**Long-range FPV quadcopter, 10-inch class**

**Who needs it and why**
- An electricity network operator, buying by tender, inspects lines and river crossings after storms. Its crews fly from the nose camera's picture.
- Crews work from vans, so the aircraft must be small and quick to turn round.

**Ratings**
- Rated load: 3 kg, taken at the underside. The carrier for it is a separate job.
- Flight time: 25 minutes in cruise without load.
- Control and picture at 10 km with clear line of sight.
- Outdoor use, -20 to 40 °C.

**Limits**
- Ready to fly without load: at most 2.0 kg.
- Swept outline, propellers turning: at most 600 x 600 mm.
- Height on the ground: at most 180 mm, antennas fitted.
- Camera aim set by hand, at least from 20° down to 35° up.

**Must fit what the operator has**
- 10-inch propellers with a 5 mm bore, held on an M5 right-hand thread.
- Chargers for 22.2 V packs, with XT60 power and seven-way JST-XH balance connectors.
- Ground stations: control at 915 MHz, analogue picture at 5.8 GHz, SMA antennas. The operator holds the radio licences.

**In the field**
- Battery and propellers are changed with one hand tool at most, with nothing else taken off.
- Loss of the control link must stop the motors.

**Volume and maker**
- 2,000 aircraft a year.
- The maker is a small aircraft assembler with CNC machining, sheet cutting, printing, bonding and electronics assembly. Its suppliers cover moulding, casting, forging, pressing, sheet metal, springs, composites, circuit boards, grinding and coating.

---

## What 3 kg asks of four 10-inch rotors

I take 1.9 kg for the aircraft: about 1,040 g bare, summed over its pieces, and 865 g of battery with its fuse. With the load it weighs 4.9 kg, so each rotor lifts 4.9 x 9.81 / 4 = 12.0 N.

- **Power.** A 254 mm disc has 0.0507 m². Air passes it at √(12.0 / (2 x 1.2 x 0.0507)) = 9.9 m/s, so the four rotors need 4 x 12.0 x 9.9 = 475 W ideally. At 40% overall efficiency that is about 1,190 W, or 54 A at 22.2 V.
- **Torque.** At about 60% rotor efficiency and 8,100 rpm, a shaft needs 198 W / 848 rad/s = 0.23 N m. The motor gives 0.35 N m lasting and 0.65 N m at its peak.
- **Peak thrust.** This scales to 12.0 x 0.65 / 0.23 = 34 N on one arm, the frame's worst case.

## A pack between two limits

Cruise takes about 350 W, so 25 minutes needs about 150 Wh of usable charge. Twelve 21700 cells, six in series and two strings, hold 22.2 V x 8 Ah = 178 Wh.

| Pack | Result | Verdict |
|---|---|---|
| One string, 430 g | 75 Wh; power falls to about 240 W; 19 minutes | too short |
| Two strings, 860 g | 150 Wh usable; 26 minutes | chosen |
| Three strings, 1,290 g | aircraft weighs 2.33 kg | too heavy |

## Fitting the pack among the discs

The pack is 151 x 42 x 64 mm. Slung below, it would need legs over 64 mm long and would take the load's place. It lies on the top plate, where its tail passes between the rear discs.

| Motor diagonal | Consequence |
|---|---|
| 390 mm | pack corners 0.2 mm from the discs |
| 400 mm | 4.8 mm there; swept outline 283 + 254 = 537 mm |
| 480 mm | 593 mm outline; arms twice as flexible, (197 / 157)³ |

I take 400 mm. With so little room the tail must not wander. A moulded stop cradles it, and two straps lie in notches of the top plate. The stop's chimney also carries the power leads up past the blades' plane.

## Arms that can be replaced

A one-piece frame would be scrapped with one broken arm. Four separate arms, 16 x 8 mm, are clamped between a 3 mm bottom plate and a 2.5 mm clamp plate. Screws at radii 12 and 43 mm and one stack screw hold each.

At the outer screw, 34 N x 157 mm bends a section of (16 - 3.2) x 8² / 6 = 137 mm³ to 39 N/mm². Phenolic laminate breaks in bending at about 100 N/mm², so it bears single peaks, even doubled at the hole's edge. Fatigue isn't covered by this and has to be worked out with the stiffer arms. The laminate insulates under live boards and passes radio waves. Its stiffness is the weak point: with 8,000 N/mm², 3EI/L³ gives 4.2 N/mm, and 141 g of motor and propeller then ring at about 28 Hz.

## A motor built round a bought stator

The rotor turns the propeller directly. The stator is 31 x 15 mm; fourteen magnets run 0.25 mm outside it.

- **Current.** At 0.0106 N m/A, 0.35 N m takes 33 A and 0.65 N m takes 61 A. Each controller channel bears 65 A.
- **Bearings.** Two 5 x 11 x 5 mm ball bearings sit 15.5 mm apart, centre to centre. The shaft slides through both, so the bell can be drawn for service.
- **Thrust.** Lift passes through a washer and an O-ring into the lower bearing. The O-ring also takes up end play.
- **Propeller grip.** The nut clamps the hub on the bell cap with 2.5 kN. Friction on the hub's boss gives about 2,500 x 0.2 x 3.9 mm = 1.95 N m against 0.65 N m. But at about 59 N/mm² the nylon boss creeps. If a hot test leaves less than a third of the clamping force, the boss must be widened.

## Heat under the speed controller

The four-channel board loses an estimated 12 W at 60 A. It lies lowest in the stack, on a thermal pad and a milled sink whose fins hang between the front arms. The fins have 6 x 2 x 23.5 x 9 mm = 25 cm². In air at 5 m/s (about 56 W/m²K) they alone would run some 84 K over the air, so at 124 °C on a 40 °C day. The board's top and its leads must take a share, still to be calculated.

## Seeing and hearing at 10 km

The 19 mm camera turns on two M2 screws between side plates, from 27° down to 44° up. The 2.5 W transmitter stands in the rear bay. An upright antenna would reach 31 + 156 = 187 mm, over the height limit, so it leans back 43°. Its stem passes about 12 mm from each rear disc. The 915 MHz dipole lies across the tail in the same holder.

## Materials and processes at 2,000 a year

| Pieces | Material | Process, and what it asks |
|---|---|---|
| Arms, bottom, clamp, top and camera plates | phenolic laminate | routed; inside corners rounded or relieved |
| Propellers, two hands | PA6-GF30 | injection-moulded; cored hub, draft |
| Battery stop, antenna holder | TPU | moulded; draft, no trapped cores |
| Motor base, bell cap | aluminium 6061-T6 | turned, milled, anodised |
| Flux ring | mild steel S235 | turned in one chucking, painted |
| Shaft | stainless steel 420 | turned, journal and seat ground |
| Heat sink | aluminium 6061-T6 | milled, anodised |
| Landing, battery, thermal pads | foam, EPDM, silicone | die-cut; flat outlines |
| Two controller boards | FR4 | etched, reflow-soldered |

Stators, magnets, bearings, standoffs, camera, radios, antennas, pack, plugs and fasteners are bought.

## Leads away from blades and boards

Three leads lie on each arm under two tape wraps and a tie, then turn inside the stack posts to their pads. The two boards stand 6 mm apart to leave them room. The flight controller's four sockets have 8, 6, 4 and 3 ways, so their plugs cannot be swapped. The camera's leads hang in a bight with slack for the tilt. Behind the pack, nothing in the model holds the joined power plugs and the balance lead clear of the rear discs; a holder for them must be added before release.

## Building and servicing

1. Build bells and motors. Press the nuts into the clamp plate.
2. Clamp the arms; add standoffs, transmitter, receiver and motors.
3. Lay in sink, pad and speed controller; solder the leads. Fit the flight controller.
4. Push on the antenna holder, stand the camera in its slots, and screw on the top plate.
5. Fit stop, power plug, pack and antenna. Fit the propellers last.

A propeller comes off with one nut, the pack with two straps. An arm takes longer: the stack must be opened and three leads unsoldered.

## Check against the brief

| Target | Verdict |
|---|---|
| 3 kg load | missed as drawn: motor torque and, for single peaks, arm strength suffice by estimate, but the XT60 leaves too little thrust in reserve and the arms are too soft for dependable control |
| 25 minutes | to be tested; 150 Wh / 350 W = 26 minutes as drawn. Above about 1.94 kg it falls short, so all the changes still due may add only some 35 g, or the pack must hold more |
| 10 km links | to be tested |
| Outdoor use, -20 to 40 °C | to be tested, above all the speed controller, once its cooling is settled; the boards have no protection from rain yet and need a coating |
| 2.0 kg | to be weighed; about 1.9 kg as drawn, but stiffer arms, cooling, a second plug, the plugs' holder and the boards' coating come on top |
| 600 mm square | met, 537 mm |
| 180 mm high | met, about 155 mm at the unplugged battery lead |
| Camera 20° down, 35° up | met, 27° and 44° |
| Propeller thread, plugs, radio bands | met: M5 for the 5 mm bore; XT60 and seven-way JST-XH; 915 MHz, and 5.8 GHz on SMA |
| Field changes | met, one spanner |
| Motors stop on link loss | to be tested |

The changes required below aren't in the model yet: it still has the soft phenolic arms, the XT60 as its only battery plug, the 60 A throttle limit and the present heat sink.

Weak spots I accept or must close:

- **Arms.** 28 Hz lies where the stabilisation works. The aircraft isn't released to fly until they are stiffened. Woven carbon laminate, about six times as stiff, would bring them near 70 Hz in the same outline, but it conducts. The tips of the 915 MHz dipole pass only 8 mm from the rear arms, so the dipole's place and its range beside carbon have to be worked out first.
- **Current.** The XT60 limits lasting current to 60 A. Thrust follows power to the 2/3, so the reserve at rated load is (60 / 54)^(2/3), about 7% at 22.2 V. Once the pack sags to 1,190 W / 60 A = 19.8 V, none is left. The loaded aircraft would then sink, so before release it needs a plug rated 90 A, the throttle's 60 A limit raised to match, and cooling for the speed controller's 12 x (90 / 60)² = 27 W; at 19.8 V that leaves (90 / 60)^(2/3), about 31%. At 27 W the present fins alone would run some 190 K over the air, and the front standoffs leave no room beside them, so the cooling has to be worked out anew. The pack keeps an XT60 for the charger, which adds weight, and pack, leads and speed controller have to be proved at 90 A.
- **Balance.** The pack's centre lies 15.5 mm aft, which alone makes the unloaded rear rotors carry about 10% more than the front ones.
- **Ground clearance.** It is under 5 mm at the screw heads, so a load below needs a landing stand.
- **Supply.** The plug is the only hard isolation. A short could set the pack alight, so a 150 A fuse sits inside the pack, on the positive side between the cells and the power leads. Two cells end to end take 140 of the pack's 151 mm and leave it room. It bears the 120 A that flight may ask for during 10 s; a short draws an estimated 22.2 V / 0.055 ohm = 400 A. That it then opens in time, also with a cold pack, has to be tested before release.
- **Bench running.** The speed controller must not run loaded in still air.
- **O-ring.** Its give under peak thrust is to be tested.

design.py (build123d, millimetres) builds the pieces and their assembly, and ends with product, the parts list, where each made piece names the folder of its shop programs. Its other words: bodies: what moves as one, the first standing still; joins: how the copies of a body hold; joints: a tree, each at 0 in the pose drawn; holds_by: the pair that keeps a setting, or hand, or load; flexible: thin and springy; cables: drawn only; order: each copy with the way it comes from, and how far; show: about six seconds of the product at work; in_place: wound, tied or threaded where it sits; yearly: how many are made in a year; spec: the ratings, loads, sizes and flows of such a product; drives: what moves each axis; tools: tool points with their payload; balances: it walks, flies, swims or balances. Part 1 of 2:

FILE: design.py
"""10-inch long-range FPV camera quadcopter. The nose points to -y, the aircraft's left is +x."""

import math

from build123d import *


UP = (Align.CENTER, Align.CENTER, Align.MIN)
DOWN = (Align.CENTER, Align.CENTER, Align.MAX)
SIDES = (1, -1)

# Layout: a true X, 400 mm from motor to motor across. Drives 1 to 4 are rear right, front right, rear left and front left.
WHEELBASE = 400
ARM_REACH = WHEELBASE / 2
ARM_ANGLES = (135, 225, 45, 315)
ROTOR_NAMES = ("rear right", "front right", "rear left", "front left")
BLADE_ANGLES = (102.5, 89, 68, 91.5)
SPOKE_ANGLES = (50, 10, 17, 0)
CCW_DRIVES, CW_DRIVES = (0, 3), (1, 2)

# Frame
FOOT_L, FOOT_W, FOOT_H, FOOT_R, FOOT_AT = 30, 12, 10, 5, 86
ARM_W, ARM_T = 16, 8
BOTTOM_T, CLAMP_T, TOP_T, CHEEK_T = 3, 2.5, 2, 2
M3_HOLE, M2_HOLE = 3.2, 2.2
ARM_ROOT_GAP = 0.3
ARM_SCREW_RADII = (12, 43)
ARM_PAD_W, ARM_PAD_TIP, ARM_PAD_R, ARM_FLARE_FROM, ARM_FLARE_TO = 28.5, 13, 5.5, 174, 192
MOTOR_SQUARE = 19  # motor foot, M3
SHAFT_CLEARANCE_D = 9
STACK_SQUARE = 30.5  # FPV board pattern, M3
STACK_RADIUS = STACK_SQUARE / math.sqrt(2)
EAR_REACH, EAR_R, WAIST_R = 49, 5, 15
CROTCH = ARM_W / math.sqrt(2)  # where the flanks of two arms meet
PRESS_NUT_HOLE, PRESS_NUT_D, PRESS_NUT_H, PRESS_NUT_SHANK = 4.2, 5.56, 1.5, 1.5  # broaching nut M3, for laminate
PRESS_NUT_GRIP = 0.08  # its straight knurl, 4.68 across, cuts its own splines; it is drawn as a plain tight shank
WASHER_T = 0.5  # under the arm screws it keeps their tips 1 mm from the speed controller's parts
BODY_HALF, LOBE_R = 16.5, 4
STANDOFF_D, STANDOFF_L, STANDOFF_THREAD = 5, 30, 8
NOSE_POST, FRONT_POST, MIDDLE_POST, TAIL_POST = (14, -83), (13, -29), (17, 32.5), (14, 103)
POSTS = [(s * x, y) for x, y in (NOSE_POST, FRONT_POST, MIDDLE_POST, TAIL_POST) for s in SIDES]
DECK_NOSE_HALF, DECK_WAIST_HALF = 17.5, 20
NOSE_NOTCH, TAIL_NOTCH = 5.5, 4.5
STRAP_NOTCH, STRAP_NOTCH_L, STRAP_NOTCH_R = 2, 22, 1.65  # the straps lie in notches of the top plate
VTX_Y, VTX_SIDE, VTX_H = 69, 37, 10

ARM_Z = FOOT_H
BOTTOM_Z = ARM_Z - BOTTOM_T
ARM_TOP = ARM_Z + ARM_T
CLAMP_TOP = ARM_TOP + CLAMP_T
TOP_Z = ARM_Z + STANDOFF_L
DECK_Z = TOP_Z + TOP_T

# Camera: 19 mm micro size, M2 side holes
CAMERA_W, CAMERA_Y, CAMERA_Z, CAMERA_TILT = 19, -74.5, 26.5, 15
CAMERA_TILT_MIN, CAMERA_TILT_MAX = -27, 44  # its back, then its lens, meets the top plate
CAMERA_FRONT, CAMERA_BACK, LENS_D, LENS_REACH = 3, 11, 14, 13.5
CHEEK_FRONT, CHEEK_BACK, TAB_Y, TAB_L, TAB_RELIEF_R = -80, -52, -66, 8, 0.9
TAB_SLOT_L, TAB_SLOT_W = TAB_L + 0.2, CHEEK_T + 0.5  # they take sheet 0.15 over size and a camera 0.2 off its width
CHEEK_X = (CAMERA_W + CHEEK_T) / 2
BIGHT_Y, BIGHT_Z, BIGHT_R = -45, 27, 7.5  # the camera's lead hangs in a bight, with slack for the whole tilt

# Motor 3115, 900 rpm/V
TORQUE_PER_AMP, RATED_TORQUE, PEAK_TORQUE = 0.0106, 0.35, 0.65  # N m
BASE_D, BASE_T, BASE_SLOT_W, BASE_SLOT_FROM, BASE_SLOT_R = 34, 4, 9.5, 9, 2.5
STATOR_D, STATOR_H, STATOR_BORE, STATOR_Z, STATOR_SEAT_D = 31, 15, 14, 6.5, 16
TEETH, TOOTH_W, YOKE_D, SHOE_T, SLOT_MOUTH, COIL_END = 12, 2.4, 17.6, 1, 1.6, 1.7
TAIL_D, TAIL_AT = 1.6, 10.2  # the winding's three ends hang in the base's inner slot
BEARING_BORE, BEARING_D, BEARING_W, BEARING_INNER_D, BEARING_OUTER_BORE = 5, 11, 5, 6.9, 7.3  # 685ZZ
BALL_D, BALL_CIRCLE_D, BALL_PLAY = 1.6, 8, 0.02
BEARING_SEAT_D, LOWER_BEARING_Z, TUBE_TOP, SHOULDER_D = BEARING_D - 0.015, 2, 22.5, 9.8  # seats N7
UPPER_BEARING_Z = TUBE_TOP - BEARING_W
POLES, AIR_GAP, MAGNET_T, MAGNET_ARC, GLUE_PLAY = 14, 0.25, 1.3, 21, 0.04  # they leave the flux ring a wall of 1.7
BELL_D, RING_Z, RING_TOP = 37.5, 4.5, 23.5
RING_BORE = STATOR_D + 2 * (AIR_GAP + MAGNET_T)
MAGNET_TOP, COMB_H, COMB_SLOT_W = STATOR_Z + STATOR_H, 1.5, 6.3  # teeth on the cap's spigot space the magnets, to 0.05 each way
CAP_UNDER, CAP_RIM, CAP_TOP, CAP_SEAT_D, CAP_RECESS_D, CAP_BEVEL = 23.8, 25.4, 28, 17, 32.45, 0.8
SPOKE_PAIRS, SPOKE_W, SPOKE_GAP, WINDOW_FROM, WINDOW_TO, WINDOW_R = 3, 1.8, 4, 9.5, 16.2, 1.6
CAP_BORE, SHAFT_PRESS, STUD_D, SHAFT_TOP, THREAD_FROM = 6, 0.03, 5, 46.5, 36.5  # bore reamed H7; propeller thread M5
SHAFT_SEAT_D = CAP_BORE + SHAFT_PRESS
JOURNAL_D = BEARING_BORE - 0.01  # ground h6, 0.002 to 0.018 of play: it slides through both inner rings, so no pressing force crosses the balls
COLLAR_D, STEP_D, STEP_H = 8, 7, 0.3  # the collar bears the nut's 2.5 kN; the step under it touches the inner ring only
O_RING_CORD, O_RING_ROOM = 1, 0.8
SHAFT_END = LOWER_BEARING_Z - O_RING_ROOM
SHAFT_TAP_DEPTH, CENTRE_D = 6, 1.8
LEAD_IN = 0.3

# Propeller 10 x 4.5 x 3
PROP_R, BLADES = 127, 3
HUB_D, HUB_H, HUB_BORE, HUB_WALL, HUB_BOSS_D, HUB_ROOF, HUB_RIB, HUB_DRAFT = 20, 10, 5.05, 2, 9.5, 2.5, 1.6, 1
BLADE_Z, BLADE_LIFT, BLADE_CAMBER, NOSE_LAND, TAIL_LAND, ROOT_R = 4.6, 2.5, 0.035, 0.5, 0.7, 0.8
# Radius, leading edge ahead, trailing edge behind, rise from trailing to leading edge, thickness
BLADE_ROWS = [(6.5, 6, 6, 4.6, 3.8), (18, 9, 8.8, 7.6, 3.5), (30, 11.3, 10.8, 9, 3.1), (42, 12, 11.4, 8.9, 2.8), (54, 11.6, 11.1, 7.6, 2.5),
              (66, 10.7, 10.2, 5.9, 2.3), (78, 9.7, 9, 4.4, 2), (90, 8.6, 7.6, 3.3, 1.8), (102, 7.5, 6.2, 2.5, 1.6), (115, 6.2, 4.7, 1.7, 1.4), (128, 4.9, 3.2, 1.2, 1.2)]

# The stack
BOARD_T, GROMMET_HOLE, GROMMET_D = 1.6, 4, 6.4
ESC_FLANGES, FC_FLANGES = (2.5, 2.5), (3.5, 1.5)  # the grommets, under and over each board: 6 mm between the boards keep the motor leads off both
GROMMET_H = BOARD_T + sum(ESC_FLANGES)
ESC_W, ESC_L, FC_SIDE, BOARD_R = 42, 44, 38, 3
ESC_NOSE_W, ESC_NOSE_Y, ESC_TAIL_W, ESC_TAIL_Y = 19, -29, 26, 38  # two tabs: harness and supplies; battery leads, shunts and capacitors
STACK_FOOT = CLAMP_TOP + PRESS_NUT_H
ESC_Z, FC_Z = STACK_FOOT + ESC_FLANGES[0], STACK_FOOT + GROMMET_H + FC_FLANGES[0]
GROMMET_SQUEEZE = 0.6  # all four flanges share it; it is drawn at the nut
STACK_TOP = STACK_FOOT + 2 * GROMMET_H - GROMMET_SQUEEZE
MOTOR_PAD_X, MOTOR_PAD_YS, MOTOR_PAD_HOLE = 19.2, (2.2, 6.3, 10.3), 1.7
BATTERY_PAD, BATTERY_PAD_HOLE = (9, 33.3), 2.9
CAP_D, CAP_L, CAP_PITCH, CAP_LEAD_D, CAP_LEAD_HOLE = 12.5, 20, 5, 0.6, 0.9
CAP_X, CAP_LEAD_Y, CAP_Y, CAP_TIE_Y, TIE_SLOT_X, TIE_SLOT_W = 6.3, 25.7, 27, 42, 11, 2  # 3.5 mm stay free behind the capacitors' vents
# The speed controller's heat sink lies under it on the clamp plate; its fins hang in the air between the front arms
THERMAL_PAD_T, SINK_HALF, SINK_REACH, SINK_R, SINK_PLAY, SINK_NUT_HOLE, SINK_LEAD_IN = 2, 16.5, 22.5, 1, 0.5, 5.9, 0.5
SINK_T = ESC_Z - THERMAL_PAD_T - CLAMP_TOP
FINS, FIN_T, FIN_GAP, FIN_H, FIN_DROP, FIN_ROOT_Y, FIN_TIP_Y = 6, 1.2, 2.5, 9, 0.5, -23.5, -47  # they are dropped to clear the coil under the front tab
FIN_PITCH = FIN_T + FIN_GAP
# JST-SH sockets, 1 mm pitch: ways, and the middle and turn of each on its board
SH_DEPTH, SH_H, SH_PLUG_OUT, SH_GRIP = 4.25, 2.9, 2, 0.04
ESC_SOCKET = (8, 0, -26.2, 0)
FC_SOCKETS = {"speed controller": (8, -3.5, -16.2, 0), "camera": (3, 6.4, -16.2, 0), "video": (6, -5, 16.2, 180), "receiver": (4, 4.5, 16.2, 180)}

# Battery, 6S2P of 21700 cells, and its straps
BATTERY_VOLTS, BURST_AMPS = 22.2, 120
BATTERY_W, BATTERY_H, BATTERY_FRONT, BATTERY_BACK, BATTERY_R = 42, 64, -60, 91, 9
PAD_T, PAD_W, PAD_FRONT, PAD_BACK = 3, 30, -55, 80
BATTERY_Z = DECK_Z + PAD_T
STRAP_W, STRAP_T, STRAP_YS, BUCKLE_Z, STRAP_TAIL_Z = 20, 1.3, (-42, 69), 61, 79
CELL_D, DIMPLE_R, DIMPLE_OUT, DIMPLE_BLEND = 21, 16, 8.7, 3  # the sleeve sinks in between the cells' ends

# The stop behind the battery centres its tail between the rear discs. Its chimney carries the power leads up past the blades
POWER_D, STOP_FRONT, STOP_BACK, STOP_HALF, STOP_H, STOP_DRAFT = 4.2, 80.5, 92.5, 19.5, 6, 1
CHIMNEY_Y, CHIMNEY_TOP, CHIMNEY_WALL, SPIGOT_Z, SPIGOT_WALL, LEAD_GATE = 95.4, 58, 2.3, 36, 1.2, 4.6

# Motor leads and what holds them
WIRE_D, TAPE_T = 2.4, 0.4
INNER_WRAP, OUTER_WRAP = (65, 16), (163, 21)  # middle, width
TIE_AT, TIE_W, TIE_T, TIE_HEAD_W, TIE_HEAD_H = 103.5, 2.5, 1, 4.4, 3.6
LOOP_AT, LOOP_R, LOOP_Z = (13.4, 13.3), 3 * WIRE_D, 28.9  # their turn round the stack's posts
SLEEVE_FROM, SLEEVE_TO, SLEEVE_T = 176, 188, 0.45

# Antennas: SMA bulkhead socket, 1/4-36, in a 6.5 mm hole
ANTENNA_LEAN, ANTENNA_Y, ANTENNA_Z, ANTENNA_L, STEM_D, RADOME_D, RADOME_L, NECK_L = 43, 117.5, 31, 156, 4.4, 14.5, 15.5, 4
SMA_D, SMA_PITCH, SMA_HOLE, SMA_AF, SMA_L, SMA_NUT_T, SMA_HEX_T, SMA_POCKET_AF = 6.35, 0.706, 6.5, 8, 11, 1.8, 2.4, 8.1
HOLDER_H, HOLDER_SLEEVE_D, HOLDER_WALL, HOLDER_DRAFT = 22, 9, 2.4, 3
HOLDER_MOUTH_D, HOLDER_GRIP, HOLDER_LAND = 5.3, 0.1, 4  # the holder slides on with about 25 N; the top plate traps its hood
HOOD_FRONT, HOOD_BACK, HOOD_FRONT_HALF, HOOD_BACK_HALF, HOOD_TOP, ROOF_FRONT = 100, 123.5, 13.2, 7.6, TOP_Z - 0.2, 109.5
DIPOLE_Y, DIPOLE_Z, DIPOLE_HUB_D, DIPOLE_HUB_L, DIPOLE_SPAN, DIPOLE_SWEEP = 112.5, 16, 4.6, 42, 158, 9
CLIP_REACH, CLIP_W, CLIP_H, CLIP_R, CLIP_END_LEAN, CLIP_GRIP, CLIP_TIE_X = 15, 7.6, 9.6, 3.4, 4, 0.25, 12.8  # a tie shuts each of the dipole's clips
RECEIVER_Y = 93.5


def polar(radius, angle):
    return radius * math.cos(math.radians(angle)), radius * math.sin(math.radians(angle))


def both_sides(half):
    """A closed outline from the points of its left half, nose to tail."""
    return half + [(-x, y) for x, y in reversed(half) if x]


def round_corners(sketch, inside, outside):
    """Rounds every sharp corner of a plate's outline: inside ones for the cutter, outside ones for the hand."""
    for radius, hollow in ((inside, True), (outside, False)):
        face, corners = sketch.sketch_local.face(), []
        for v in face.outer_wire().vertices():
            at = Vector(v)
            ways = [e.tangent_at(0) if (e.position_at(0) - at).length < 1e-4 else -e.tangent_at(1)
                    for e in face.outer_wire().edges() if any((Vector(w) - at).length < 1e-4 for w in e.vertices())]
            between = ways[0] + ways[1]
            if between.length > 0.02 and face.is_inside(at + between.normalized() * 0.05) != hollow:
                corners.append(v)
        if corners and radius:
            fillet(corners, radius)


def notch(post, depth, lobe):
    """The hollow between a plate's two end lobes; it reaches so deep inside the line of their standoffs."""
    (x, y), way, touch = post, math.copysign(1, post[1]), lobe - 0.1
    radius = (x ** 2 + depth ** 2 - touch ** 2) / (2 * (touch + depth))
    with Locations((0, y)):
        Rectangle(2 * x, lobe)
    with Locations((0, y + way * (radius - depth))):
        Circle(radius, mode=Mode.SUBTRACT)


def window(points, radius=1.6):
    with BuildSketch() as sketch:
        Polygon(*points, align=None)
        fillet(sketch.vertices(), radius)
    return sketch.sketch


def arm_holes():
    return [polar(r, a) for a in ARM_ANGLES for r in (*ARM_SCREW_RADII, STACK_RADIUS)]


def inner_nuts():
    return [polar(ARM_SCREW_RADII[0], a) for a in ARM_ANGLES]


def square(side, y=0):
    return [(sx * side / 2, y + sy * side / 2) for sy in SIDES for sx in SIDES]


def on_arm(angle, along, across):
    (x, y), (u, v) = polar(along, angle), polar(across, angle + 90)
    return x + u, y + v


def ear(angle):
    """The two corners of the ear that covers an arm's root."""
    return [on_arm(angle, EAR_REACH, s * ARM_W / 2) for s in (-1, 1)]


def round_at(sketch, points, radius):
    """Rounds the corners at these points and at their mirror images."""
    fillet([v for v in sketch.vertices() if any(math.hypot(abs(v.X) - x, v.Y - y) < 1e-3 for x, y in points)], radius)


# ---------------------------------------------------------------- frame

def make_arm():
    neck, pad = ARM_W / 2, ARM_PAD_W / 2
    half = [(ARM_ROOT_GAP + neck, neck), (ARM_FLARE_FROM, neck), (ARM_FLARE_TO, pad), (ARM_REACH + ARM_PAD_TIP, pad)]
    with BuildPart() as part:
        with BuildSketch() as sketch:
            Polygon((ARM_ROOT_GAP, 0), *[(x, -y) for x, y in half], *reversed(half), align=None)
            for x, radius in ((ARM_FLARE_FROM, 25), (ARM_FLARE_TO, 15), (ARM_REACH + ARM_PAD_TIP, ARM_PAD_R), (ARM_ROOT_GAP + neck, 2), (ARM_ROOT_GAP, 2)):
                fillet([v for v in sketch.vertices() if abs(v.X - x) < 1e-3], radius)
        extrude(amount=ARM_T)
        with Locations(*[(r, 0) for r in (*ARM_SCREW_RADII, STACK_RADIUS)], *[(ARM_REACH + x, y) for x, y in square(MOTOR_SQUARE)]):
            Hole(M3_HOLE / 2)
        with Locations((ARM_REACH, 0)):
            Hole(SHAFT_CLEARANCE_D / 2)
    return part.part


def tab_slots():
    """The slots for the camera plates' tabs, with a relief for the cutter in each corner."""
    with Locations(*[(s * CHEEK_X, TAB_Y) for s in SIDES]):
        Rectangle(TAB_SLOT_W, TAB_SLOT_L, mode=Mode.SUBTRACT)
        with GridLocations(TAB_SLOT_W, TAB_SLOT_L - 2 * TAB_RELIEF_R, 2, 2):
            Circle(TAB_RELIEF_R, mode=Mode.SUBTRACT)


def lead_pair(grow):
    """The section of the two power leads where they rise through the deck, grown by so much."""
    with BuildSketch() as sketch:
        with Locations((0, CHIMNEY_Y)):
            SlotOverall(2 * (POWER_D + grow), POWER_D + 2 * grow)
    return sketch.sketch


def make_bottom_plate():
    vents = [window([(-7, -24), (0, -37), (7, -24)])] + [window([(-8, y), (8, y), (0, y + 13)]) for y in (56, 72)]
    throat, web = (BODY_HALF, -BODY_HALF - CROTCH), (BODY_HALF, ear(45)[1][1])
    with BuildPart() as part:
        with BuildSketch() as sketch:
            Polygon(*both_sides([(BODY_HALF, NOSE_POST[1]), throat, *ear(-45), (CROTCH, 0), *ear(45), web, (BODY_HALF, TAIL_POST[1])]), align=None)
            round_at(sketch, ear(-45) + ear(45), EAR_R)
            round_at(sketch, [(CROTCH, 0)], WAIST_R)
            round_at(sketch, [throat, web], 4.5)
            with Locations(*[(s * x, y) for x, y in (NOSE_POST, TAIL_POST, (STACK_SQUARE / 2 - 1, CAMERA_Y + 2)) for s in SIDES], *square(STACK_SQUARE, VTX_Y)):
                Circle(LOBE_R)
            notch(NOSE_POST, NOSE_NOTCH, LOBE_R)
            notch(TAIL_POST, TAIL_NOTCH, LOBE_R)
            round_corners(sketch, 2.2, 1)
            tab_slots()
            with Locations(*[(s * TIE_SLOT_X, CAP_TIE_Y) for s in SIDES]):  # for the capacitors' tie
                SlotOverall(TIE_W + TIE_SLOT_W, TIE_SLOT_W, rotation=90, mode=Mode.SUBTRACT)
            for vent in vents:
                add(vent, mode=Mode.SUBTRACT)
        extrude(amount=BOTTOM_T)
        with Locations(*POSTS, *arm_holes(), *square(STACK_SQUARE, VTX_Y)):
            Hole(M3_HOLE / 2)
    return part.part


def make_clamp_plate():
    with BuildPart() as part:
        with BuildSketch() as sketch:
            Polygon(*both_sides([(0, -CROTCH), *ear(-45), (CROTCH, 0), *ear(45), (0, CROTCH)]), align=None)
            round_at(sketch, ear(-45) + ear(45), EAR_R)
            round_at(sketch, [(0, -CROTCH), (CROTCH, 0), (0, CROTCH)], WAIST_R)
        extrude(amount=CLAMP_T)
        with Locations(*arm_holes()):
            Hole(PRESS_NUT_HOLE / 2)
    return part.part


def make_top_plate():
    vents = [window([(-5, -58), (0, -71), (5, -58)])]
    vents += [window([(-8, y), (8, y), (0, y + 15)]) for y in (4, 38)] + [window([(-8, y), (0, y - 15), (8, y)]) for y in (-4,)]
    with BuildPart() as part:
        with BuildSketch() as sketch:
            Polygon(*both_sides([(DECK_NOSE_HALF, NOSE_POST[1]), (DECK_NOSE_HALF, FRONT_POST[1] - 2), (DECK_WAIST_HALF + 0.5, FRONT_POST[1] + 5),
                                 (DECK_WAIST_HALF + 0.5, MIDDLE_POST[1] + 2), (DECK_NOSE_HALF, MIDDLE_POST[1] + 9), (DECK_NOSE_HALF, TAIL_POST[1])]), align=None)
            with Locations(*[(s * x, y) for x, y in (NOSE_POST, TAIL_POST) for s in SIDES]):
                Circle(DECK_NOSE_HALF - NOSE_POST[0])
            notch(NOSE_POST, NOSE_NOTCH, DECK_NOSE_HALF - NOSE_POST[0])
            with Locations((0, TAIL_POST[1])):
                Rectangle(2 * TAIL_POST[0], 2 * (DECK_NOSE_HALF - TAIL_POST[0]))
            round_corners(sketch, 6, 2)
            with Locations(*[(s * DECK_NOSE_HALF, y) for s in SIDES for y in STRAP_YS]):
                RectangleRounded(2 * STRAP_NOTCH, STRAP_NOTCH_L, STRAP_NOTCH_R, mode=Mode.SUBTRACT)
            add(lead_pair(SPIGOT_WALL + 0.05), mode=Mode.SUBTRACT)  # a keyhole for the battery stop; the leads go in one by one through its gate
            with Locations((0, TAIL_POST[1])):
                Rectangle(LEAD_GATE, 2 * (TAIL_POST[1] - CHIMNEY_Y), mode=Mode.SUBTRACT)
            round_corners(sketch, 0, 0.3)
            tab_slots()
            for vent in vents:
                add(vent, mode=Mode.SUBTRACT)
        extrude(amount=TOP_T)
        with Locations(*POSTS):
            Hole(M3_HOLE / 2)
    return part.part


def make_camera_plate():
    """Drawn flat: x is the aircraft's y, and y the height above the bottom plate."""
    with BuildPart() as part:
        with BuildSketch() as sketch:
            Polygon((CHEEK_FRONT + 3, 0), (CHEEK_BACK, 0), (CHEEK_BACK - 3, STANDOFF_L / 2), (CHEEK_BACK, STANDOFF_L), (CHEEK_FRONT + 3, STANDOFF_L),
                    (CHEEK_FRONT, STANDOFF_L - 8), (CHEEK_FRONT, 8), align=None)
            round_corners(sketch, 8, 1.5)
            with Locations((TAB_Y, (STANDOFF_L + TOP_T - BOTTOM_T) / 2)):
                RectangleRounded(TAB_L, STANDOFF_L + TOP_T + BOTTOM_T - 0.4, 0.6)
            with Locations(*[(TAB_Y + s * (TAB_L / 2 + TAB_RELIEF_R), y) for s in SIDES for y in (0, STANDOFF_L)]):
                Circle(TAB_RELIEF_R, mode=Mode.SUBTRACT)  # reliefs let the shoulders seat
        extrude(amount=CHEEK_T)
        with Locations((CAMERA_Y, CAMERA_Z - ARM_Z)):
            Hole(M2_HOLE / 2)
    return part.part


def tapped(at, way, d, depth, drilled):
    """Cuts a blind tapped hole: the thread at its major diameter, the tap drill and its point under it."""
    core = (d - {2: 0.4, 3: 0.5}[d]) / 2
    with Locations(Plane(at, z_dir=way)):
        Cylinder(d / 2, depth, align=UP, mode=Mode.SUBTRACT)
        Cylinder(core, drilled, align=UP, mode=Mode.SUBTRACT)
        with Locations((0, 0, drilled)):
            Cone(core, 0, core * math.tan(math.radians(31)), align=UP, mode=Mode.SUBTRACT)


def make_standoff():
    with BuildPart() as part:
        Cylinder(STANDOFF_D / 2, STANDOFF_L, align=UP)
        chamfer(part.edges().filter_by(GeomType.CIRCLE), 0.2)
        tapped((0, 0, 0), (0, 0, 1), 3, STANDOFF_THREAD, STANDOFF_THREAD + 1.5)
        tapped((0, 0, STANDOFF_L), (0, 0, -1), 3, STANDOFF_THREAD, STANDOFF_THREAD + 1.5)
    return part.part


def make_landing_pad():
    """The sheet's adhesive face is its top."""
    with BuildPart() as part:
        with BuildSketch():
            RectangleRounded(FOOT_L, FOOT_W, FOOT_R)
        extrude(amount=FOOT_H)
    return part.part


def make_battery_pad():
    with BuildPart() as part:
        with BuildSketch() as sketch:
            with Locations((0, (PAD_FRONT + PAD_BACK) / 2)):
                RectangleRounded(PAD_W, PAD_BACK - PAD_FRONT, 3)
            with Locations(*[(s * x, y) for x, y in (FRONT_POST, MIDDLE_POST) for s in SIDES]):
                Circle(LOBE_R, mode=Mode.SUBTRACT)
            round_corners(sketch, 0, 1)
        extrude(amount=PAD_T)
    return part.part


def chimney_bore():
    with BuildPart() as part:
        extrude(Pos(0, 0, SPIGOT_Z) * lead_pair(0), CHIMNEY_TOP - SPIGOT_Z, taper=-STOP_DRAFT / 2)
    return part.part


def make_battery_stop():
    """A cradle for the battery's tail, with a chimney above the deck and a spigot through it. A tie under the deck squeezes the spigot on the leads."""
    pack, chimney, spigot, bore = battery_block(), lead_pair(CHIMNEY_WALL), lead_pair(SPIGOT_WALL), chimney_bore()
    with BuildPart() as part:
        with BuildSketch(Plane.XY.offset(DECK_Z)) as plan:
            with Locations((0, STOP_FRONT)):
                Rectangle(2 * STOP_HALF, STOP_BACK - STOP_FRONT, align=(Align.CENTER, Align.MIN))
            fillet(plan.vertices().group_by(Axis.Y)[-1], 5)
        extrude(amount=STOP_H, taper=STOP_DRAFT)
        with BuildSketch(Plane.XY.offset(DECK_Z)) as heel:  # it spreads the chimney's foot on the deck
            Polygon(*both_sides([(STOP_HALF - 3, STOP_BACK - 3), (POWER_D + CHIMNEY_WALL, TAIL_POST[1] - 1)]), align=None)
            fillet(heel.vertices().group_by(Axis.Y)[-1], 5)
        extrude(amount=PAD_T, taper=STOP_DRAFT)
        extrude(Pos(0, 0, DECK_Z) * chimney, CHIMNEY_TOP - DECK_Z, taper=STOP_DRAFT)
        extrude(Plane.XY.offset(DECK_Z) * spigot, SPIGOT_Z - DECK_Z, taper=STOP_DRAFT)
        add(Pos(0, 0, BATTERY_Z) * pack, mode=Mode.SUBTRACT)
        add(bore, mode=Mode.SUBTRACT)
    return part.part


def antenna_plane():
    lean = math.radians(ANTENNA_LEAN)
    return Plane((0, ANTENNA_Y, ANTENNA_Z), x_dir=(1, 0, 0), z_dir=(0, math.sin(lean), math.cos(lean)))


def clip_outline():
    """The outside of the dipole's clips, seen from the side."""
    with BuildSketch() as sketch:
        with Locations((DIPOLE_Y, ARM_Z)):
            Trapezoid(CLIP_W, CLIP_H, 89, align=(Align.CENTER, Align.MIN))
        fillet(sketch.vertices().group_by(Axis.Y)[-1], CLIP_R)
    return sketch.sketch


def holder_outside():
    """The antenna holder before its tunnel, bores and clips are taken out: two sleeves, two wings and a hood with a sloping roof."""
    wings = Plane.YZ * clip_outline()
    with BuildPart() as part:
        extrude(wings, CLIP_REACH + 1, both=True)
        for s in SIDES:
            split(bisect_by=Plane((s * CLIP_REACH, 0, ARM_Z), z_dir=(s, 0, math.tan(math.radians(CLIP_END_LEAN)))), keep=Keep.BOTTOM)
        with BuildSketch(Plane.XY.offset(ARM_Z)):
            Polygon(*both_sides([(HOOD_FRONT_HALF, HOOD_FRONT), (HOOD_BACK_HALF, HOOD_BACK)]), align=None)
        extrude(amount=HOOD_TOP - ARM_Z, taper=HOLDER_DRAFT)
        split(bisect_by=antenna_plane(), keep=Keep.BOTTOM)
        with Locations(*[(s * TAIL_POST[0], TAIL_POST[1], ARM_Z) for s in SIDES]):
            Cone(HOLDER_SLEEVE_D / 2, HOLDER_SLEEVE_D / 2 - HOLDER_H * math.tan(math.radians(1)), HOLDER_H, align=UP)
    return part.part


def holder_tunnel():
    """The room under the roof, for the SMA socket, and the open way in front of it for its lead."""
    slope = (HOOD_FRONT_HALF - HOOD_BACK_HALF) / (HOOD_BACK - HOOD_FRONT)
    half = lambda y: HOOD_FRONT_HALF - HOLDER_WALL - slope * (y - HOOD_FRONT)
    with BuildPart() as under_roof:
        with BuildSketch(Plane.XY.offset(ARM_Z)):
            Polygon(*both_sides([(half(HOOD_FRONT - 3), HOOD_FRONT - 3), (half(HOOD_BACK + 3), HOOD_BACK + 3)]), align=None)
        extrude(amount=HOOD_TOP - ARM_Z + 1, taper=HOLDER_DRAFT)
        with BuildSketch(Plane.YZ):
            roof = antenna_plane().offset(-HOLDER_WALL - SMA_HEX_T)
            z_at = lambda y: roof.origin.Z - (y - roof.origin.Y) * math.tan(math.radians(ANTENNA_LEAN))
            Polygon((ROOF_FRONT, z_at(ROOF_FRONT)), (HOOD_BACK + 4, z_at(HOOD_BACK + 4)), (HOOD_BACK + 4, HOOD_TOP + 2), (ROOF_FRONT - 0.3, HOOD_TOP + 2), align=None)
        extrude(amount=HOOD_FRONT_HALF + 2, both=True, mode=Mode.SUBTRACT)
    return under_roof.part


def make_antenna_holder():
    outside, tunnel = holder_outside(), holder_tunnel()
    with BuildPart() as part:
        add(outside)
        add(tunnel, mode=Mode.SUBTRACT)
        with Locations(*[(s * TAIL_POST[0], TAIL_POST[1], ARM_Z) for s in SIDES]):
            Cylinder((STANDOFF_D - HOLDER_GRIP) / 2, HOLDER_H, align=UP, mode=Mode.SUBTRACT)
            Cone(HOLDER_MOUTH_D / 2, (STANDOFF_D - HOLDER_GRIP) / 2, HOLDER_H - HOLDER_LAND, align=UP, mode=Mode.SUBTRACT)
        with BuildSketch(Plane.YZ):  # two clips for the dipole's hub, open below
            with Locations((DIPOLE_Y, DIPOLE_Z)):
                Circle((DIPOLE_HUB_D - CLIP_GRIP) / 2)
            Polygon((DIPOLE_Y - 2.7, ARM_Z), (DIPOLE_Y + 2.7, ARM_Z), (DIPOLE_Y + 1.8, DIPOLE_Z - 1), (DIPOLE_Y - 1.8, DIPOLE_Z - 1), align=None)
        extrude(amount=CLIP_REACH, both=True, mode=Mode.SUBTRACT)
        with BuildSketch(antenna_plane().offset(-HOLDER_WALL)):  # a pocket holds four flats of the socket's hexagon; it runs out backward, to leave the mould
            RegularPolygon(SMA_POCKET_AF / 2, 6, major_radius=False, rotation=30)
            Rectangle(SMA_POCKET_AF, HOOD_BACK - ROOF_FRONT, align=(Align.CENTER, Align.MIN))
        extrude(amount=-SMA_HEX_T, taper=-2, mode=Mode.SUBTRACT)
        with Locations(antenna_plane()):
            Cylinder(SMA_HOLE / 2, HOLDER_WALL, align=DOWN, mode=Mode.SUBTRACT)
    return part.part


# ---------------------------------------------------------------- drives

def turned(profile):
    """Draws a half section, given as (radius, height), to be revolved about z."""
    with BuildSketch(Plane.XZ) as sketch:
        Polygon(*profile, align=None)
    return sketch.sketch


def make_motor_base():
    seat, tube, shoulder, c = BEARING_SEAT_D / 2, (STATOR_BORE - GLUE_PLAY) / 2, SHOULDER_D / 2, LEAD_IN
    section = turned([(seat + c, 0), (BASE_D / 2 - c, 0), (BASE_D / 2, c), (BASE_D / 2, BASE_T - c), (BASE_D / 2 - c, BASE_T), (STATOR_SEAT_D / 2, BASE_T),
                      (STATOR_SEAT_D / 2, STATOR_Z), (tube, STATOR_Z), (tube, TUBE_TOP - c), (tube - c, TUBE_TOP), (seat + c, TUBE_TOP), (seat, TUBE_TOP - c),
                      (seat, UPPER_BEARING_Z), (shoulder, UPPER_BEARING_Z), (shoulder, LOWER_BEARING_Z + BEARING_W), (seat, LOWER_BEARING_Z + BEARING_W), (seat, c)])
    with BuildPart() as part:
        revolve(section, Axis.Z)
        with BuildSketch():  # four slots between the feet let air in and the leads out
            with PolarLocations(BASE_SLOT_FROM, 4):
                RectangleRounded(BASE_D / 2, BASE_SLOT_W, BASE_SLOT_R, align=(Align.MIN, Align.CENTER))
        extrude(amount=BASE_T, mode=Mode.SUBTRACT)
        with Locations(*square(MOTOR_SQUARE)):
            Hole(3 / 2)
    return part.part


def cap_windows():
    """A narrow window inside each pair of spokes, and a wide one between the pairs."""
    with BuildSketch() as sketch:
        Circle(WINDOW_TO)
        Circle(WINDOW_FROM, mode=Mode.SUBTRACT)
        with PolarLocations(0, SPOKE_PAIRS):
            with Locations(*[(0, s * (SPOKE_GAP + SPOKE_W) / 2) for s in SIDES]):
                Rectangle(BELL_D / 2, SPOKE_W, align=(Align.MIN, Align.CENTER), mode=Mode.SUBTRACT)
        fillet(sketch.vertices(), WINDOW_R)
    return sketch.sketch


def make_bell_cap():
    bore, spigot, rim, c = CAP_BORE / 2, (RING_BORE - GLUE_PLAY) / 2, BELL_D / 2, LEAD_IN
    foot = MAGNET_TOP - COMB_H
    section = turned([(bore + c, CAP_UNDER), (CAP_RECESS_D / 2, CAP_UNDER), (CAP_RECESS_D / 2, foot), (spigot - c, foot), (spigot, foot + c), (spigot, RING_TOP), (rim, RING_TOP),
                      (rim, CAP_RIM - CAP_BEVEL), (rim - CAP_BEVEL, CAP_RIM), (WINDOW_TO + 0.5, CAP_RIM), (CAP_SEAT_D / 2, CAP_TOP), (bore, CAP_TOP), (bore, CAP_UNDER + c)])
    windows = cap_windows()
    with BuildPart() as part:
        revolve(section, Axis.Z)
        extrude(windows, CAP_TOP, dir=(0, 0, 1), mode=Mode.SUBTRACT)
        with Locations((0, 0, foot)), PolarLocations(spigot, POLES):
            Box(2 * MAGNET_T, COMB_SLOT_W, COMB_H, align=UP, mode=Mode.SUBTRACT)
    return part.part


def make_flux_ring():
    bore, rim, c = RING_BORE / 2, BELL_D / 2, LEAD_IN
    section = turned([(bore + c, RING_Z), (rim - c, RING_Z), (rim, RING_Z + c), (rim, RING_TOP), (bore + c, RING_TOP), (bore, RING_TOP - c), (bore, RING_Z + c)])
    with BuildPart() as part:
        revolve(section, Axis.Z)
    return part.part


def make_motor_shaft():
    journal, seat, collar, stud, c = JOURNAL_D / 2, SHAFT_SEAT_D / 2, COLLAR_D / 2, STUD_D / 2, LEAD_IN
    seat_top, centre = CAP_TOP - 0.2, CENTRE_D / 2
    section = turned([(0, SHAFT_END), (journal - c, SHAFT_END), (journal, SHAFT_END + c), (journal, TUBE_TOP), (STEP_D / 2, TUBE_TOP), (STEP_D / 2, TUBE_TOP + STEP_H),
                      (collar, TUBE_TOP + STEP_H), (collar, CAP_UNDER), (seat, CAP_UNDER), (seat, seat_top - c), (seat - c, seat_top), (stud, seat_top), (stud, SHAFT_TOP - 0.5), (stud - 0.5, SHAFT_TOP), (centre, SHAFT_TOP),
                      (0, SHAFT_TOP - centre / math.tan(math.radians(30)))])
    with BuildPart() as part:
        revolve(section, Axis.Z)
        tapped((0, 0, SHAFT_END), (0, 0, 1), 3, SHAFT_TAP_DEPTH, SHAFT_TAP_DEPTH + 1.5)
    return part.part


def make_stator_core():
    with BuildPart() as part:
        with BuildSketch(Plane.XY.offset(STATOR_Z)):
            Circle(STATOR_D / 2)
            Circle(STATOR_D / 2 - SHOE_T, mode=Mode.SUBTRACT)
            with PolarLocations(STATOR_D / 2, TEETH, 180 / TEETH):
                Rectangle(4, SLOT_MOUTH, mode=Mode.SUBTRACT)
            with PolarLocations(0, TEETH):
                Rectangle(STATOR_D / 2 - SHOE_T / 2, TOOTH_W, align=(Align.MIN, Align.CENTER))
            Circle(YOKE_D / 2)
            Circle(STATOR_BORE / 2, mode=Mode.SUBTRACT)
        extrude(amount=STATOR_H)
    return part.part


def make_winding():
    inner, outer = YOKE_D / 2 + 0.1, STATOR_D / 2 - SHOE_T - 0.4
    with BuildPart() as coil:
        for radius, end in ((inner, COIL_END - 0.4), (outer, COIL_END)):
            with BuildSketch(Plane.YZ.offset(radius)):
                with Locations((0, STATOR_Z + STATOR_H / 2)):
                    RectangleRounded(2 * radius * math.tan(math.pi / TEETH) - 0.6, STATOR_H + 2 * end, end)
        loft()
        with Locations((0, 0, STATOR_Z)):
            Box(STATOR_D, TOOTH_W, STATOR_H, align=UP, mode=Mode.SUBTRACT)
    with BuildPart() as part:
        with PolarLocations(0, TEETH):
            add(coil.part)
        with BuildSketch(Plane.XY.offset(STATOR_Z - COIL_END + 0.1)):  # the wires that link the coils
            Circle(inner + 1.5)
            Circle(inner + 0.5, mode=Mode.SUBTRACT)
        extrude(amount=1)
        with Locations((-TAIL_AT, 0, SLEEVE_T)), GridLocations(1, WIRE_D, 1, 3):
            Cylinder(TAIL_D / 2, STATOR_Z - COIL_END + 0.5 - SLEEVE_T, align=UP)
    return part.part


def make_magnet():
    section = turned([(RING_BORE / 2 - MAGNET_T, STATOR_Z), (RING_BORE / 2 - GLUE_PLAY / 2, STATOR_Z), (RING_BORE / 2 - GLUE_PLAY / 2, MAGNET_TOP), (RING_BORE / 2 - MAGNET_T, MAGNET_TOP)])
    with BuildPart() as part:
        revolve(section, Axis.Z, MAGNET_ARC)
    return part.part


def ring(bore, outside, height):
    with BuildPart() as part:
        Cylinder(outside / 2, height, align=UP)
        Hole(bore / 2)
    return part.part


def make_bearing_inner():
    race = ring(BEARING_BORE, BEARING_INNER_D, BEARING_W)
    with BuildPart() as part:
        add(race)
        with Locations((0, 0, BEARING_W / 2)):  # the raceway
            Torus(BALL_CIRCLE_D / 2, BALL_D / 2 + BALL_PLAY, mode=Mode.SUBTRACT)
    return part.part


def make_bearing_outer():
    race = ring(BEARING_OUTER_BORE, BEARING_D, BEARING_W)
    with BuildPart() as part:
        add(race)
        with Locations((0, 0, BEARING_W / 2)):  # the row of balls, which keeps the inner ring in place, is drawn as one bead
            Torus(BALL_CIRCLE_D / 2, BALL_D / 2)
    return part.part


def make_o_ring():
    with BuildPart() as part:
        Torus((BEARING_BORE + O_RING_CORD) / 2, O_RING_CORD / 2)
    return part.part


def blade_curve(row, side):
    """Bezier points (y, z) of a blade section, nose to tail: side 1 is its back, -1 its face and 0 its camber line."""
    radius, ahead, behind, rise, thick = row
    chord, tail = ahead + behind, side * (TAIL_LAND - NOSE_LAND) / 2
    camber, swell = 4 * BLADE_CAMBER * chord, side * 1.3 * (thick - NOSE_LAND)
    ys = (ahead, 0, -chord, 0, 0)
    zs = (BLADE_Z + BLADE_LIFT * (radius / PROP_R) ** 2 + rise / 2 + side * NOSE_LAND / 2, swell, camber - rise + tail, -swell, -camber)
    return [tuple(sum(math.comb(j, k) / math.comb(4, k) * c[k] for k in range(j + 1)) for c in (ys, zs)) for j in range(5)]


def blade():
    with BuildPart() as part:
        for row in BLADE_ROWS:
            back, face = blade_curve(row, 1), blade_curve(row, -1)
            with BuildSketch(Plane.YZ.offset(row[0])):
                with BuildLine():
                    Line(face[0], back[0])
                    Bezier(*back)
                    Line(back[-1], face[-1])
                    Bezier(*reversed(face))
                make_face()
        loft()
        with BuildSketch():  # the raked tip
            with BuildLine():
                ThreePointArc((PROP_R - 9, 6.4), (PROP_R - 3.6, 4.4), (PROP_R - 0.9, 0.8))
                Polyline((PROP_R - 0.9, 0.8), (PROP_R + 0.1, -4), (PROP_R + 3, -4), (PROP_R + 3, 6.4), (PROP_R - 9, 6.4))
            make_face()
        extrude(amount=HUB_H, mode=Mode.SUBTRACT)
    return part.part


def make_propeller_ccw():
    lean, rim = math.tan(math.radians(HUB_DRAFT)), HUB_D / 2
    hub = turned([(HUB_BORE / 2 + lean * HUB_H * 0.55, 0), (rim - lean * BLADE_Z, 0), (rim, BLADE_Z), (rim - lean * (HUB_H - BLADE_Z - 0.4), HUB_H - 0.4), (rim - 0.5, HUB_H), (HUB_BORE / 2, HUB_H)])
    one = blade()
    with BuildPart() as pocket:  # the hub is cored out from below, between ribs
        revolve(turned([(HUB_BOSS_D / 2, 0), (rim - HUB_WALL, 0), (rim - HUB_WALL - lean * (HUB_H - HUB_ROOF), HUB_H - HUB_ROOF), (HUB_BOSS_D / 2 + lean * (HUB_H - HUB_ROOF), HUB_H - HUB_ROOF)]), Axis.Z)
        with BuildSketch(Plane.YZ):
            Trapezoid(HUB_RIB + 2 * lean * HUB_H, HUB_H, 90 - HUB_DRAFT, rotation=180, align=(Align.CENTER, Align.MAX))
        rib = extrude(amount=rim, dir=(1, 0, 0), mode=Mode.PRIVATE)
        with PolarLocations(0, BLADES):
            add(rib, mode=Mode.SUBTRACT)
    with BuildPart() as part:
        revolve(hub, Axis.Z)
        with PolarLocations(0, BLADES):
            add(one)
        on_hub = lambda edge: all(abs(math.hypot(p.X, p.Y) - rim) < 0.15 for p in edge.positions((0, 0.5, 1)))
        fillet(part.edges().filter_by(GeomType.BSPLINE).filter_by(on_hub), ROOT_R)
        add(pocket.part, mode=Mode.SUBTRACT)
    return part.part


def make_propeller_cw():
    other = make_propeller_ccw()
    with BuildPart() as part:
        mirror(other, Plane.XZ)
    return part.part


# ---------------------------------------------------------------- boards

def make_speed_controller():
    with BuildPart() as part:
        with BuildSketch() as sketch:
            RectangleRounded(ESC_W, ESC_L, BOARD_R)
            Rectangle(ESC_NOSE_W, -ESC_NOSE_Y, align=(Align.CENTER, Align.MAX))
            Rectangle(ESC_TAIL_W, ESC_TAIL_Y, align=(Align.CENTER, Align.MIN))
            round_corners(sketch, 1.5, 1.5)
        extrude(amount=BOARD_T)
        with Locations(*square(STACK_SQUARE)):
            Hole(GROMMET_HOLE / 2)
        with Locations(*[(s * CAP_X + leg * CAP_PITCH / 2, CAP_LEAD_Y) for s in SIDES for leg in SIDES]):
            Hole(CAP_LEAD_HOLE / 2)
        with Locations(*[(s * BATTERY_PAD[0], BATTERY_PAD[1]) for s in SIDES]):
            Hole(BATTERY_PAD_HOLE / 2)
        with Locations(*MOTOR_PADS):
            Hole(MOTOR_PAD_HOLE / 2)
    return part.part


def make_flight_controller():
    with BuildPart() as part:
        with BuildSketch():
            RectangleRounded(FC_SIDE, FC_SIDE, BOARD_R)
        extrude(amount=BOARD_T)
        with Locations(*square(STACK_SQUARE)):
            Hole(GROMMET_HOLE / 2)
    return part.part


def sink_plan(front=-SINK_REACH):
    """A cross under the MOSFETs, between the four grommets."""
    clear = GROMMET_D / 2 + SINK_PLAY
    waist = STACK_SQUARE / 2 - clear
    with BuildSketch() as sketch:
        Polygon(*both_sides([(waist, front), (waist, -waist), (SINK_HALF, -waist), (SINK_HALF, waist), (waist, waist), (waist, SINK_REACH)]), align=None)
        round_at(sketch, [(waist, s * waist) for s in SIDES], clear)
        round_at(sketch, [(SINK_HALF, -waist), (SINK_HALF, waist), (waist, SINK_REACH)], SINK_R)
    return sketch.sketch


def fin_plan():
    """The block from which the fins are cut; its back follows the hollow between the clamp plate's front ears."""
    half, hollow = (FINS * FIN_PITCH - FIN_GAP) / 2, -CROTCH - WAIST_R * math.sqrt(2)
    with BuildSketch() as sketch:
        with Locations((0, hollow)):
            Circle(WAIST_R - SINK_PLAY)
            Rectangle(2 * half, 2 * WAIST_R, mode=Mode.INTERSECT)
            Rectangle(2 * half, hollow - FIN_TIP_Y, align=(Align.CENTER, Align.MAX))
        with Locations((0, FIN_TIP_Y)):
            Rectangle(2 * half, WAIST_R, align=(Align.CENTER, Align.MAX), mode=Mode.SUBTRACT)
    return sketch.sketch


def make_heat_sink():
    """The four inner press nuts stand in its holes and locate it."""
    plan, fins = sink_plan(), fin_plan()
    with BuildPart() as part:
        extrude(fins, FIN_DROP + FIN_H, dir=(0, 0, -1))
        with Locations((0, -SINK_REACH, 0)):
            Box(2 * SINK_HALF, -FIN_TIP_Y, FIN_DROP, align=(Align.CENTER, Align.MAX, Align.MAX), mode=Mode.SUBTRACT)
        with BuildSketch():
            with Locations((0, FIN_TIP_Y)), GridLocations(FIN_PITCH, 1, FINS - 1, 1):
                SlotOverall(2 * (FIN_ROOT_Y - FIN_TIP_Y), FIN_GAP, rotation=90)
        extrude(amount=-FIN_DROP - FIN_H, mode=Mode.SUBTRACT)
        extrude(plan, SINK_T, dir=(0, 0, 1))
        with Locations(*[Pos(x, y) * Rot(180, 0, 0) for x, y in inner_nuts()]):
            CounterSinkHole(SINK_NUT_HOLE / 2, SINK_NUT_HOLE / 2 + SINK_LEAD_IN, counter_sink_angle=90)
    return part.part


def make_thermal_pad():
    """It fills the room between the sink and the board, and the parts under the board sink half way into it."""
    plan = sink_plan()
    with BuildPart() as part:
        extrude(plan, THERMAL_PAD_T, dir=(0, 0, 1))
    return part.part


def make_solder_joint():
    """The bead of solder in which a motor lead ends."""
    with BuildPart() as part:
        with BuildSketch():
            SlotOverall(3.2, 2.5, rotation=90)
        extrude(amount=1.8)
        fillet(part.edges().group_by(Axis.Z)[-1], 1.1)
    return part.part


def make_grommet(flanges):
    rim, waist, f = GROMMET_D / 2, GROMMET_HOLE / 2, flanges[0]
    section = turned([(1.5, 0), (rim - 0.7, 0), (rim, 0.7), (rim, f), (waist, f), (waist, f + BOARD_T), (rim, f + BOARD_T), (rim, GROMMET_H - 0.7), (rim - 0.7, GROMMET_H), (1.5, GROMMET_H)])
    with BuildPart() as part:
        revolve(section, Axis.Z)
    return part.part


def make_capacitor():
    """It is tied down on the bottom plate; its leads are bent up into the speed controller."""
    z = ARM_Z + CAP_D / 2
    with BuildPart() as part:
        with Locations(Plane((0, CAP_Y, z), z_dir=(0, 1, 0))):
            Cylinder(CAP_D / 2, CAP_L, align=UP)
        fillet(part.edges().filter_by(GeomType.CIRCLE), 0.8)
        for x in (CAP_PITCH / 2, -CAP_PITCH / 2):
            with BuildLine() as way:
                FilletPolyline((x, CAP_Y + 1, z), (x, CAP_LEAD_Y, z), (x, CAP_LEAD_Y, ESC_Z + BOARD_T + 0.5), radius=0.8)
            with BuildSketch(Plane((x, CAP_Y + 1, z), z_dir=(0, 1, 0))):
                Circle(CAP_LEAD_D / 2)
            sweep(path=way.wire())
    return part.part


def sh_socket(ways):
    """JST-SH side-entry socket; its mouth faces -y."""
    with BuildPart() as part:
        Box(ways + 2, SH_DEPTH, SH_H, align=UP)
        with Locations((0, -0.6, 0.6)):
            Box(ways + 0.8, SH_DEPTH - 1.2, 1.9, align=UP, mode=Mode.SUBTRACT)
    return part.part


def sh_plug(ways):
    with BuildPart() as part:
        with Locations((0, -0.6, 0.6)):
            Box(ways + 0.8 + SH_GRIP, SH_DEPTH - 1.2, 1.9, align=UP)
        with Locations((0, -(SH_DEPTH + SH_PLUG_OUT) / 2, 0.3)):
            Box(ways + 1.6, SH_PLUG_OUT, SH_H - 0.4, align=UP)
    return part.part


# ---------------------------------------------------------------- camera and radios

def make_camera():
    """About its pivot; it looks along -y."""
    with BuildPart() as part:
        with BuildSketch(Plane.XZ.offset(-CAMERA_BACK)):
            RectangleRounded(CAMERA_W, CAMERA_W, 2.5)
        extrude(amount=CAMERA_BACK + CAMERA_FRONT)
        rim = LENS_D / 2
        with BuildSketch():
            Polygon(*[(r, -y) for r, y in ((0, CAMERA_FRONT), (rim + 0.5, CAMERA_FRONT), (rim + 0.5, 5), (rim, 5), (rim, 6.8), (rim - 1, 6.8), (rim - 1, 9), (rim, 9.8), (rim, LENS_REACH - 0.4),
                                           (rim - 0.4, LENS_REACH), (2.6, LENS_REACH), (2.6, LENS_REACH - 1.2), (0, LENS_REACH - 1.2))], align=None)
        revolve(axis=Axis.Y)
        for s in SIDES:
            tapped((s * CAMERA_W / 2, 0, 0), (-s, 0, 0), 2, 4, 4.6)
    return part.part


def make_camera_glass():
    with BuildPart() as part:
        with Locations(Plane.XZ.offset(LENS_REACH - 1.2)):
            Cylinder(2.6, 1.2, align=UP)
        fillet(part.edges().sort_by(Axis.Y)[0], 0.8)
    return part.part


def make_video_transmitter():
    with BuildPart() as part:
        with BuildSketch():
            RectangleRounded(VTX_SIDE, VTX_SIDE, 3.2)
        extrude(amount=VTX_H)
        with Locations((0, 0, VTX_H)), GridLocations(3, 1, 8, 1):
            Box(1.8, VTX_SIDE, 3.5, align=DOWN, mode=Mode.SUBTRACT)
        for x, y in square(STACK_SQUARE):
            tapped((x, y, 0), (0, 0, 1), 3, 6.5, 7.5)
    return part.part


def make_receiver():
    with BuildPart() as part:
        Box(17, 10, 4.5, align=UP)
        fillet(part.edges().filter_by(Axis.X), 1.2)
    return part.part


def hexagon(across_flats, z0, z1, mode=Mode.ADD):
    """A hexagonal prism along z."""
    with BuildSketch(Plane.XY.offset(z0)) as sketch:
        RegularPolygon(across_flats / 2, 6, major_radius=False)
    return extrude(sketch.sketch, z1 - z0, mode=mode)


def make_sma_socket():
    """z = 0 is the top of the holder's roof."""
    with BuildPart() as part:
        hexagon(SMA_AF, -HOLDER_WALL - SMA_HEX_T, -HOLDER_WALL)
        with Locations((0, 0, -HOLDER_WALL)):
            Cylinder(SMA_D / 2, SMA_L, align=UP)
            Cylinder(1.6, 7, align=DOWN)
    return part.part


def make_sma_nut():
    with BuildPart() as part:
        hexagon(SMA_AF, 0, SMA_NUT_T)
        Hole(SMA_D / 2)
    return part.part

def make_antenna_plug():
    with BuildPart() as part:
        hexagon(SMA_AF, 3, 10)
        with Locations((0, 0, 10)):
            Cylinder(3.2, 3, align=UP)
        Cylinder(SMA_D / 2, SMA_L - HOLDER_WALL, align=UP, mode=Mode.SUBTRACT)
    return part.part


def make_antenna_stem():
    with BuildPart() as part:
        with Locations((0, 0, 13)):
            Cylinder(STEM_D / 2, ANTENNA_L - RADOME_L - NECK_L - 13, align=UP)
            Cylinder(STEM_D / 2 + 0.5, 16, align=UP)
    return part.part


def make_antenna_cap():
    with BuildPart() as part:
        with Locations((0, 0, ANTENNA_L)):
            Cylinder(RADOME_D / 2, RADOME_L, align=DOWN)
        fillet(part.edges().filter_by(GeomType.CIRCLE), 3)
        with Locations((0, 0, ANTENNA_L - RADOME_L)):
            Cone(STEM_D / 2 + 0.3, STEM_D / 2 + 1.3, NECK_L, align=DOWN)
            with Locations((0, 0, 4)):  # the seam between base and cover
                Torus(RADOME_D / 2, 0.25, mode=Mode.SUBTRACT)
    return part.part


def make_dipole():
    hub, leg = DIPOLE_HUB_L / 2, (DIPOLE_SPAN - DIPOLE_HUB_L) / 2
    with BuildPart() as part:
        with Locations(Plane.YZ):
            Cylinder(DIPOLE_HUB_D / 2, DIPOLE_HUB_L)
        chamfer(part.edges().filter_by(GeomType.CIRCLE), 0.8)
        for s in SIDES:
            ahead, out = polar(1, 90 - DIPOLE_SWEEP)
            with Locations(Plane((s * (hub - 1), 0, 0), z_dir=(s * out, -ahead, 0))):
                Cylinder(0.9, leg, align=UP)
                with Locations((0, 0, leg + 2)):
                    Cylinder(1.6, 16, align=DOWN)
    return part.part


# ---------------------------------------------------------------- battery and power plugs

def battery_block():
    with BuildPart() as part:
        with BuildSketch(Plane.XZ.offset(-BATTERY_FRONT)):
            RectangleRounded(BATTERY_W, BATTERY_H, BATTERY_R, align=(Align.CENTER, Align.MIN))
        extrude(amount=BATTERY_FRONT - BATTERY_BACK)
        fillet(part.edges().group_by(Axis.Y)[0] + part.edges().group_by(Axis.Y)[-1], 4)
    return part.part


def make_battery():
    block = battery_block()
    dimples = [(0, s * (BATTERY_H / 2 + DIMPLE_OUT)) for s in SIDES] + [(sx * (BATTERY_W / 2 + DIMPLE_OUT + 1), sz * CELL_D / 2) for sx in SIDES for sz in SIDES]
    with BuildPart() as part:
        add(block)
        with Locations(*[(x, BATTERY_FRONT - DIMPLE_OUT, BATTERY_H / 2 + z) for x, z in dimples]):
            Sphere(DIMPLE_R, rotation=(0, 0, -90), mode=Mode.SUBTRACT)
        fillet(part.faces().filter_by(GeomType.SPHERE).edges(), DIMPLE_BLEND)
        with BuildSketch(Plane.XZ.offset(-BATTERY_FRONT)):  # the end panel, inside the shrunk sleeve's rim
            with Locations((0, BATTERY_H / 2)):
                RectangleRounded(BATTERY_W - 11, BATTERY_H - 12, 12)
        extrude(amount=-0.6, mode=Mode.SUBTRACT)
        for y, w, h, z in ((BATTERY_BACK - 3, 30, 24, BATTERY_H - 14), (BATTERY_BACK + 8, 17, 9, BATTERY_H - 7)):  # the sleeve rises over the leads
            with BuildSketch(Plane.XZ.offset(-y)):
                with Locations((0, z)):
                    RectangleRounded(w, h, 4)
        loft()
    return part.part


def strap_room(grow):
    """The section that a strap goes round (battery, pad and top plate), grown by so much."""
    side = BATTERY_W / 2
    with BuildSketch(Plane.XZ) as sketch:
        Polygon(*both_sides([(DECK_NOSE_HALF - STRAP_NOTCH + 0.3, TOP_Z), (side, BATTERY_Z + BATTERY_R - 2), (side, BATTERY_Z + BATTERY_H)]), align=None)
        fillet(sketch.vertices().group_by(Axis.Y)[-1], BATTERY_R)
        if grow:
            offset(amount=grow)
    return sketch.sketch


def make_strap():
    """The buckle is on the +x side; the tail runs back over the top and ends on the other."""
    inner, first, second = strap_room(0), strap_room(STRAP_T), strap_room(2 * STRAP_T)
    with BuildPart() as part:
        extrude(second, STRAP_W / 2, both=True)
        with BuildSketch(Plane.YZ):
            Polygon((-STRAP_W, 0), (STRAP_W, 0), (STRAP_W, STRAP_TAIL_Z + 4), (2, STRAP_TAIL_Z - 1), (-STRAP_W, STRAP_TAIL_Z + 22), align=None)
        extrude(amount=-BATTERY_W, mode=Mode.SUBTRACT)
        Box(BATTERY_W, STRAP_W, BUCKLE_Z + 1.2, align=(Align.MIN, Align.CENTER, Align.MIN), mode=Mode.SUBTRACT)
        extrude(first, STRAP_W / 2, both=True)
        extrude(inner, STRAP_W / 2, both=True, mode=Mode.SUBTRACT)
    return part.part


def make_buckle():
    with BuildPart() as part:
        with BuildSketch(Plane.YZ.offset(BATTERY_W / 2 + STRAP_T)):
            with Locations((0, BUCKLE_Z + 2.2)):
                RectangleRounded(STRAP_W + 4.4, 8, 3)
        extrude(amount=2 * STRAP_T + 0.6)
        with Locations((BATTERY_W / 2 + STRAP_T, 0, BUCKLE_Z + 1.2)):
            Box(STRAP_T, STRAP_W, 8, align=(Align.MIN, Align.CENTER, Align.MIN), mode=Mode.SUBTRACT)
            Box(6, STRAP_W, 4, align=(Align.MIN, Align.CENTER, Align.MIN), mode=Mode.SUBTRACT)
    return part.part


def xt60_outline(width, height):
    """The keyed section of an XT60: two corners are cut off on the minus side."""
    w, h, key = width / 2, height / 2, height / 3
    with BuildSketch() as sketch:
        Polygon((w, h), (-w + key, h), (-w, h - key), (-w, -h + key), (-w + key, -h), (w, -h), align=None)
        fillet(sketch.vertices(), 0.6)
    return sketch.sketch


def make_xt60_plug():
    """The aircraft's half, with pins; its leads leave at z = 0."""
    body, mouth = xt60_outline(15.7, 8.2), xt60_outline(13.7, 6.2)
    with BuildPart() as part:
        extrude(body, 16, dir=(0, 0, 1))
        extrude(Pos(0, 0, 8.5) * mouth, 8, dir=(0, 0, 1), mode=Mode.SUBTRACT)
        with Locations(*[(s * 3.6, 0, 8.5) for s in SIDES]):
            Cylinder(1.75, 6.8, align=UP)
    return part.part


def make_xt60_socket():
    body, nose = xt60_outline(15.7, 8.2), xt60_outline(13.5, 6)
    with BuildPart() as part:
        extrude(body, 8.5, dir=(0, 0, 1))
        extrude(nose, 16, dir=(0, 0, 1))
        with Locations(*[(s * 3.6, 0, 16) for s in SIDES]):
            Hole(1.75, 8)
    return part.part


def xt60_sheath(length):
    body = xt60_outline(14.6, 7.8)
    with BuildPart() as part:
        extrude(body, length, dir=(0, 0, -1))
        with Locations(*[(s * 2.9, 0, 0) for s in SIDES]):
            Hole(2.25)
    return part.part
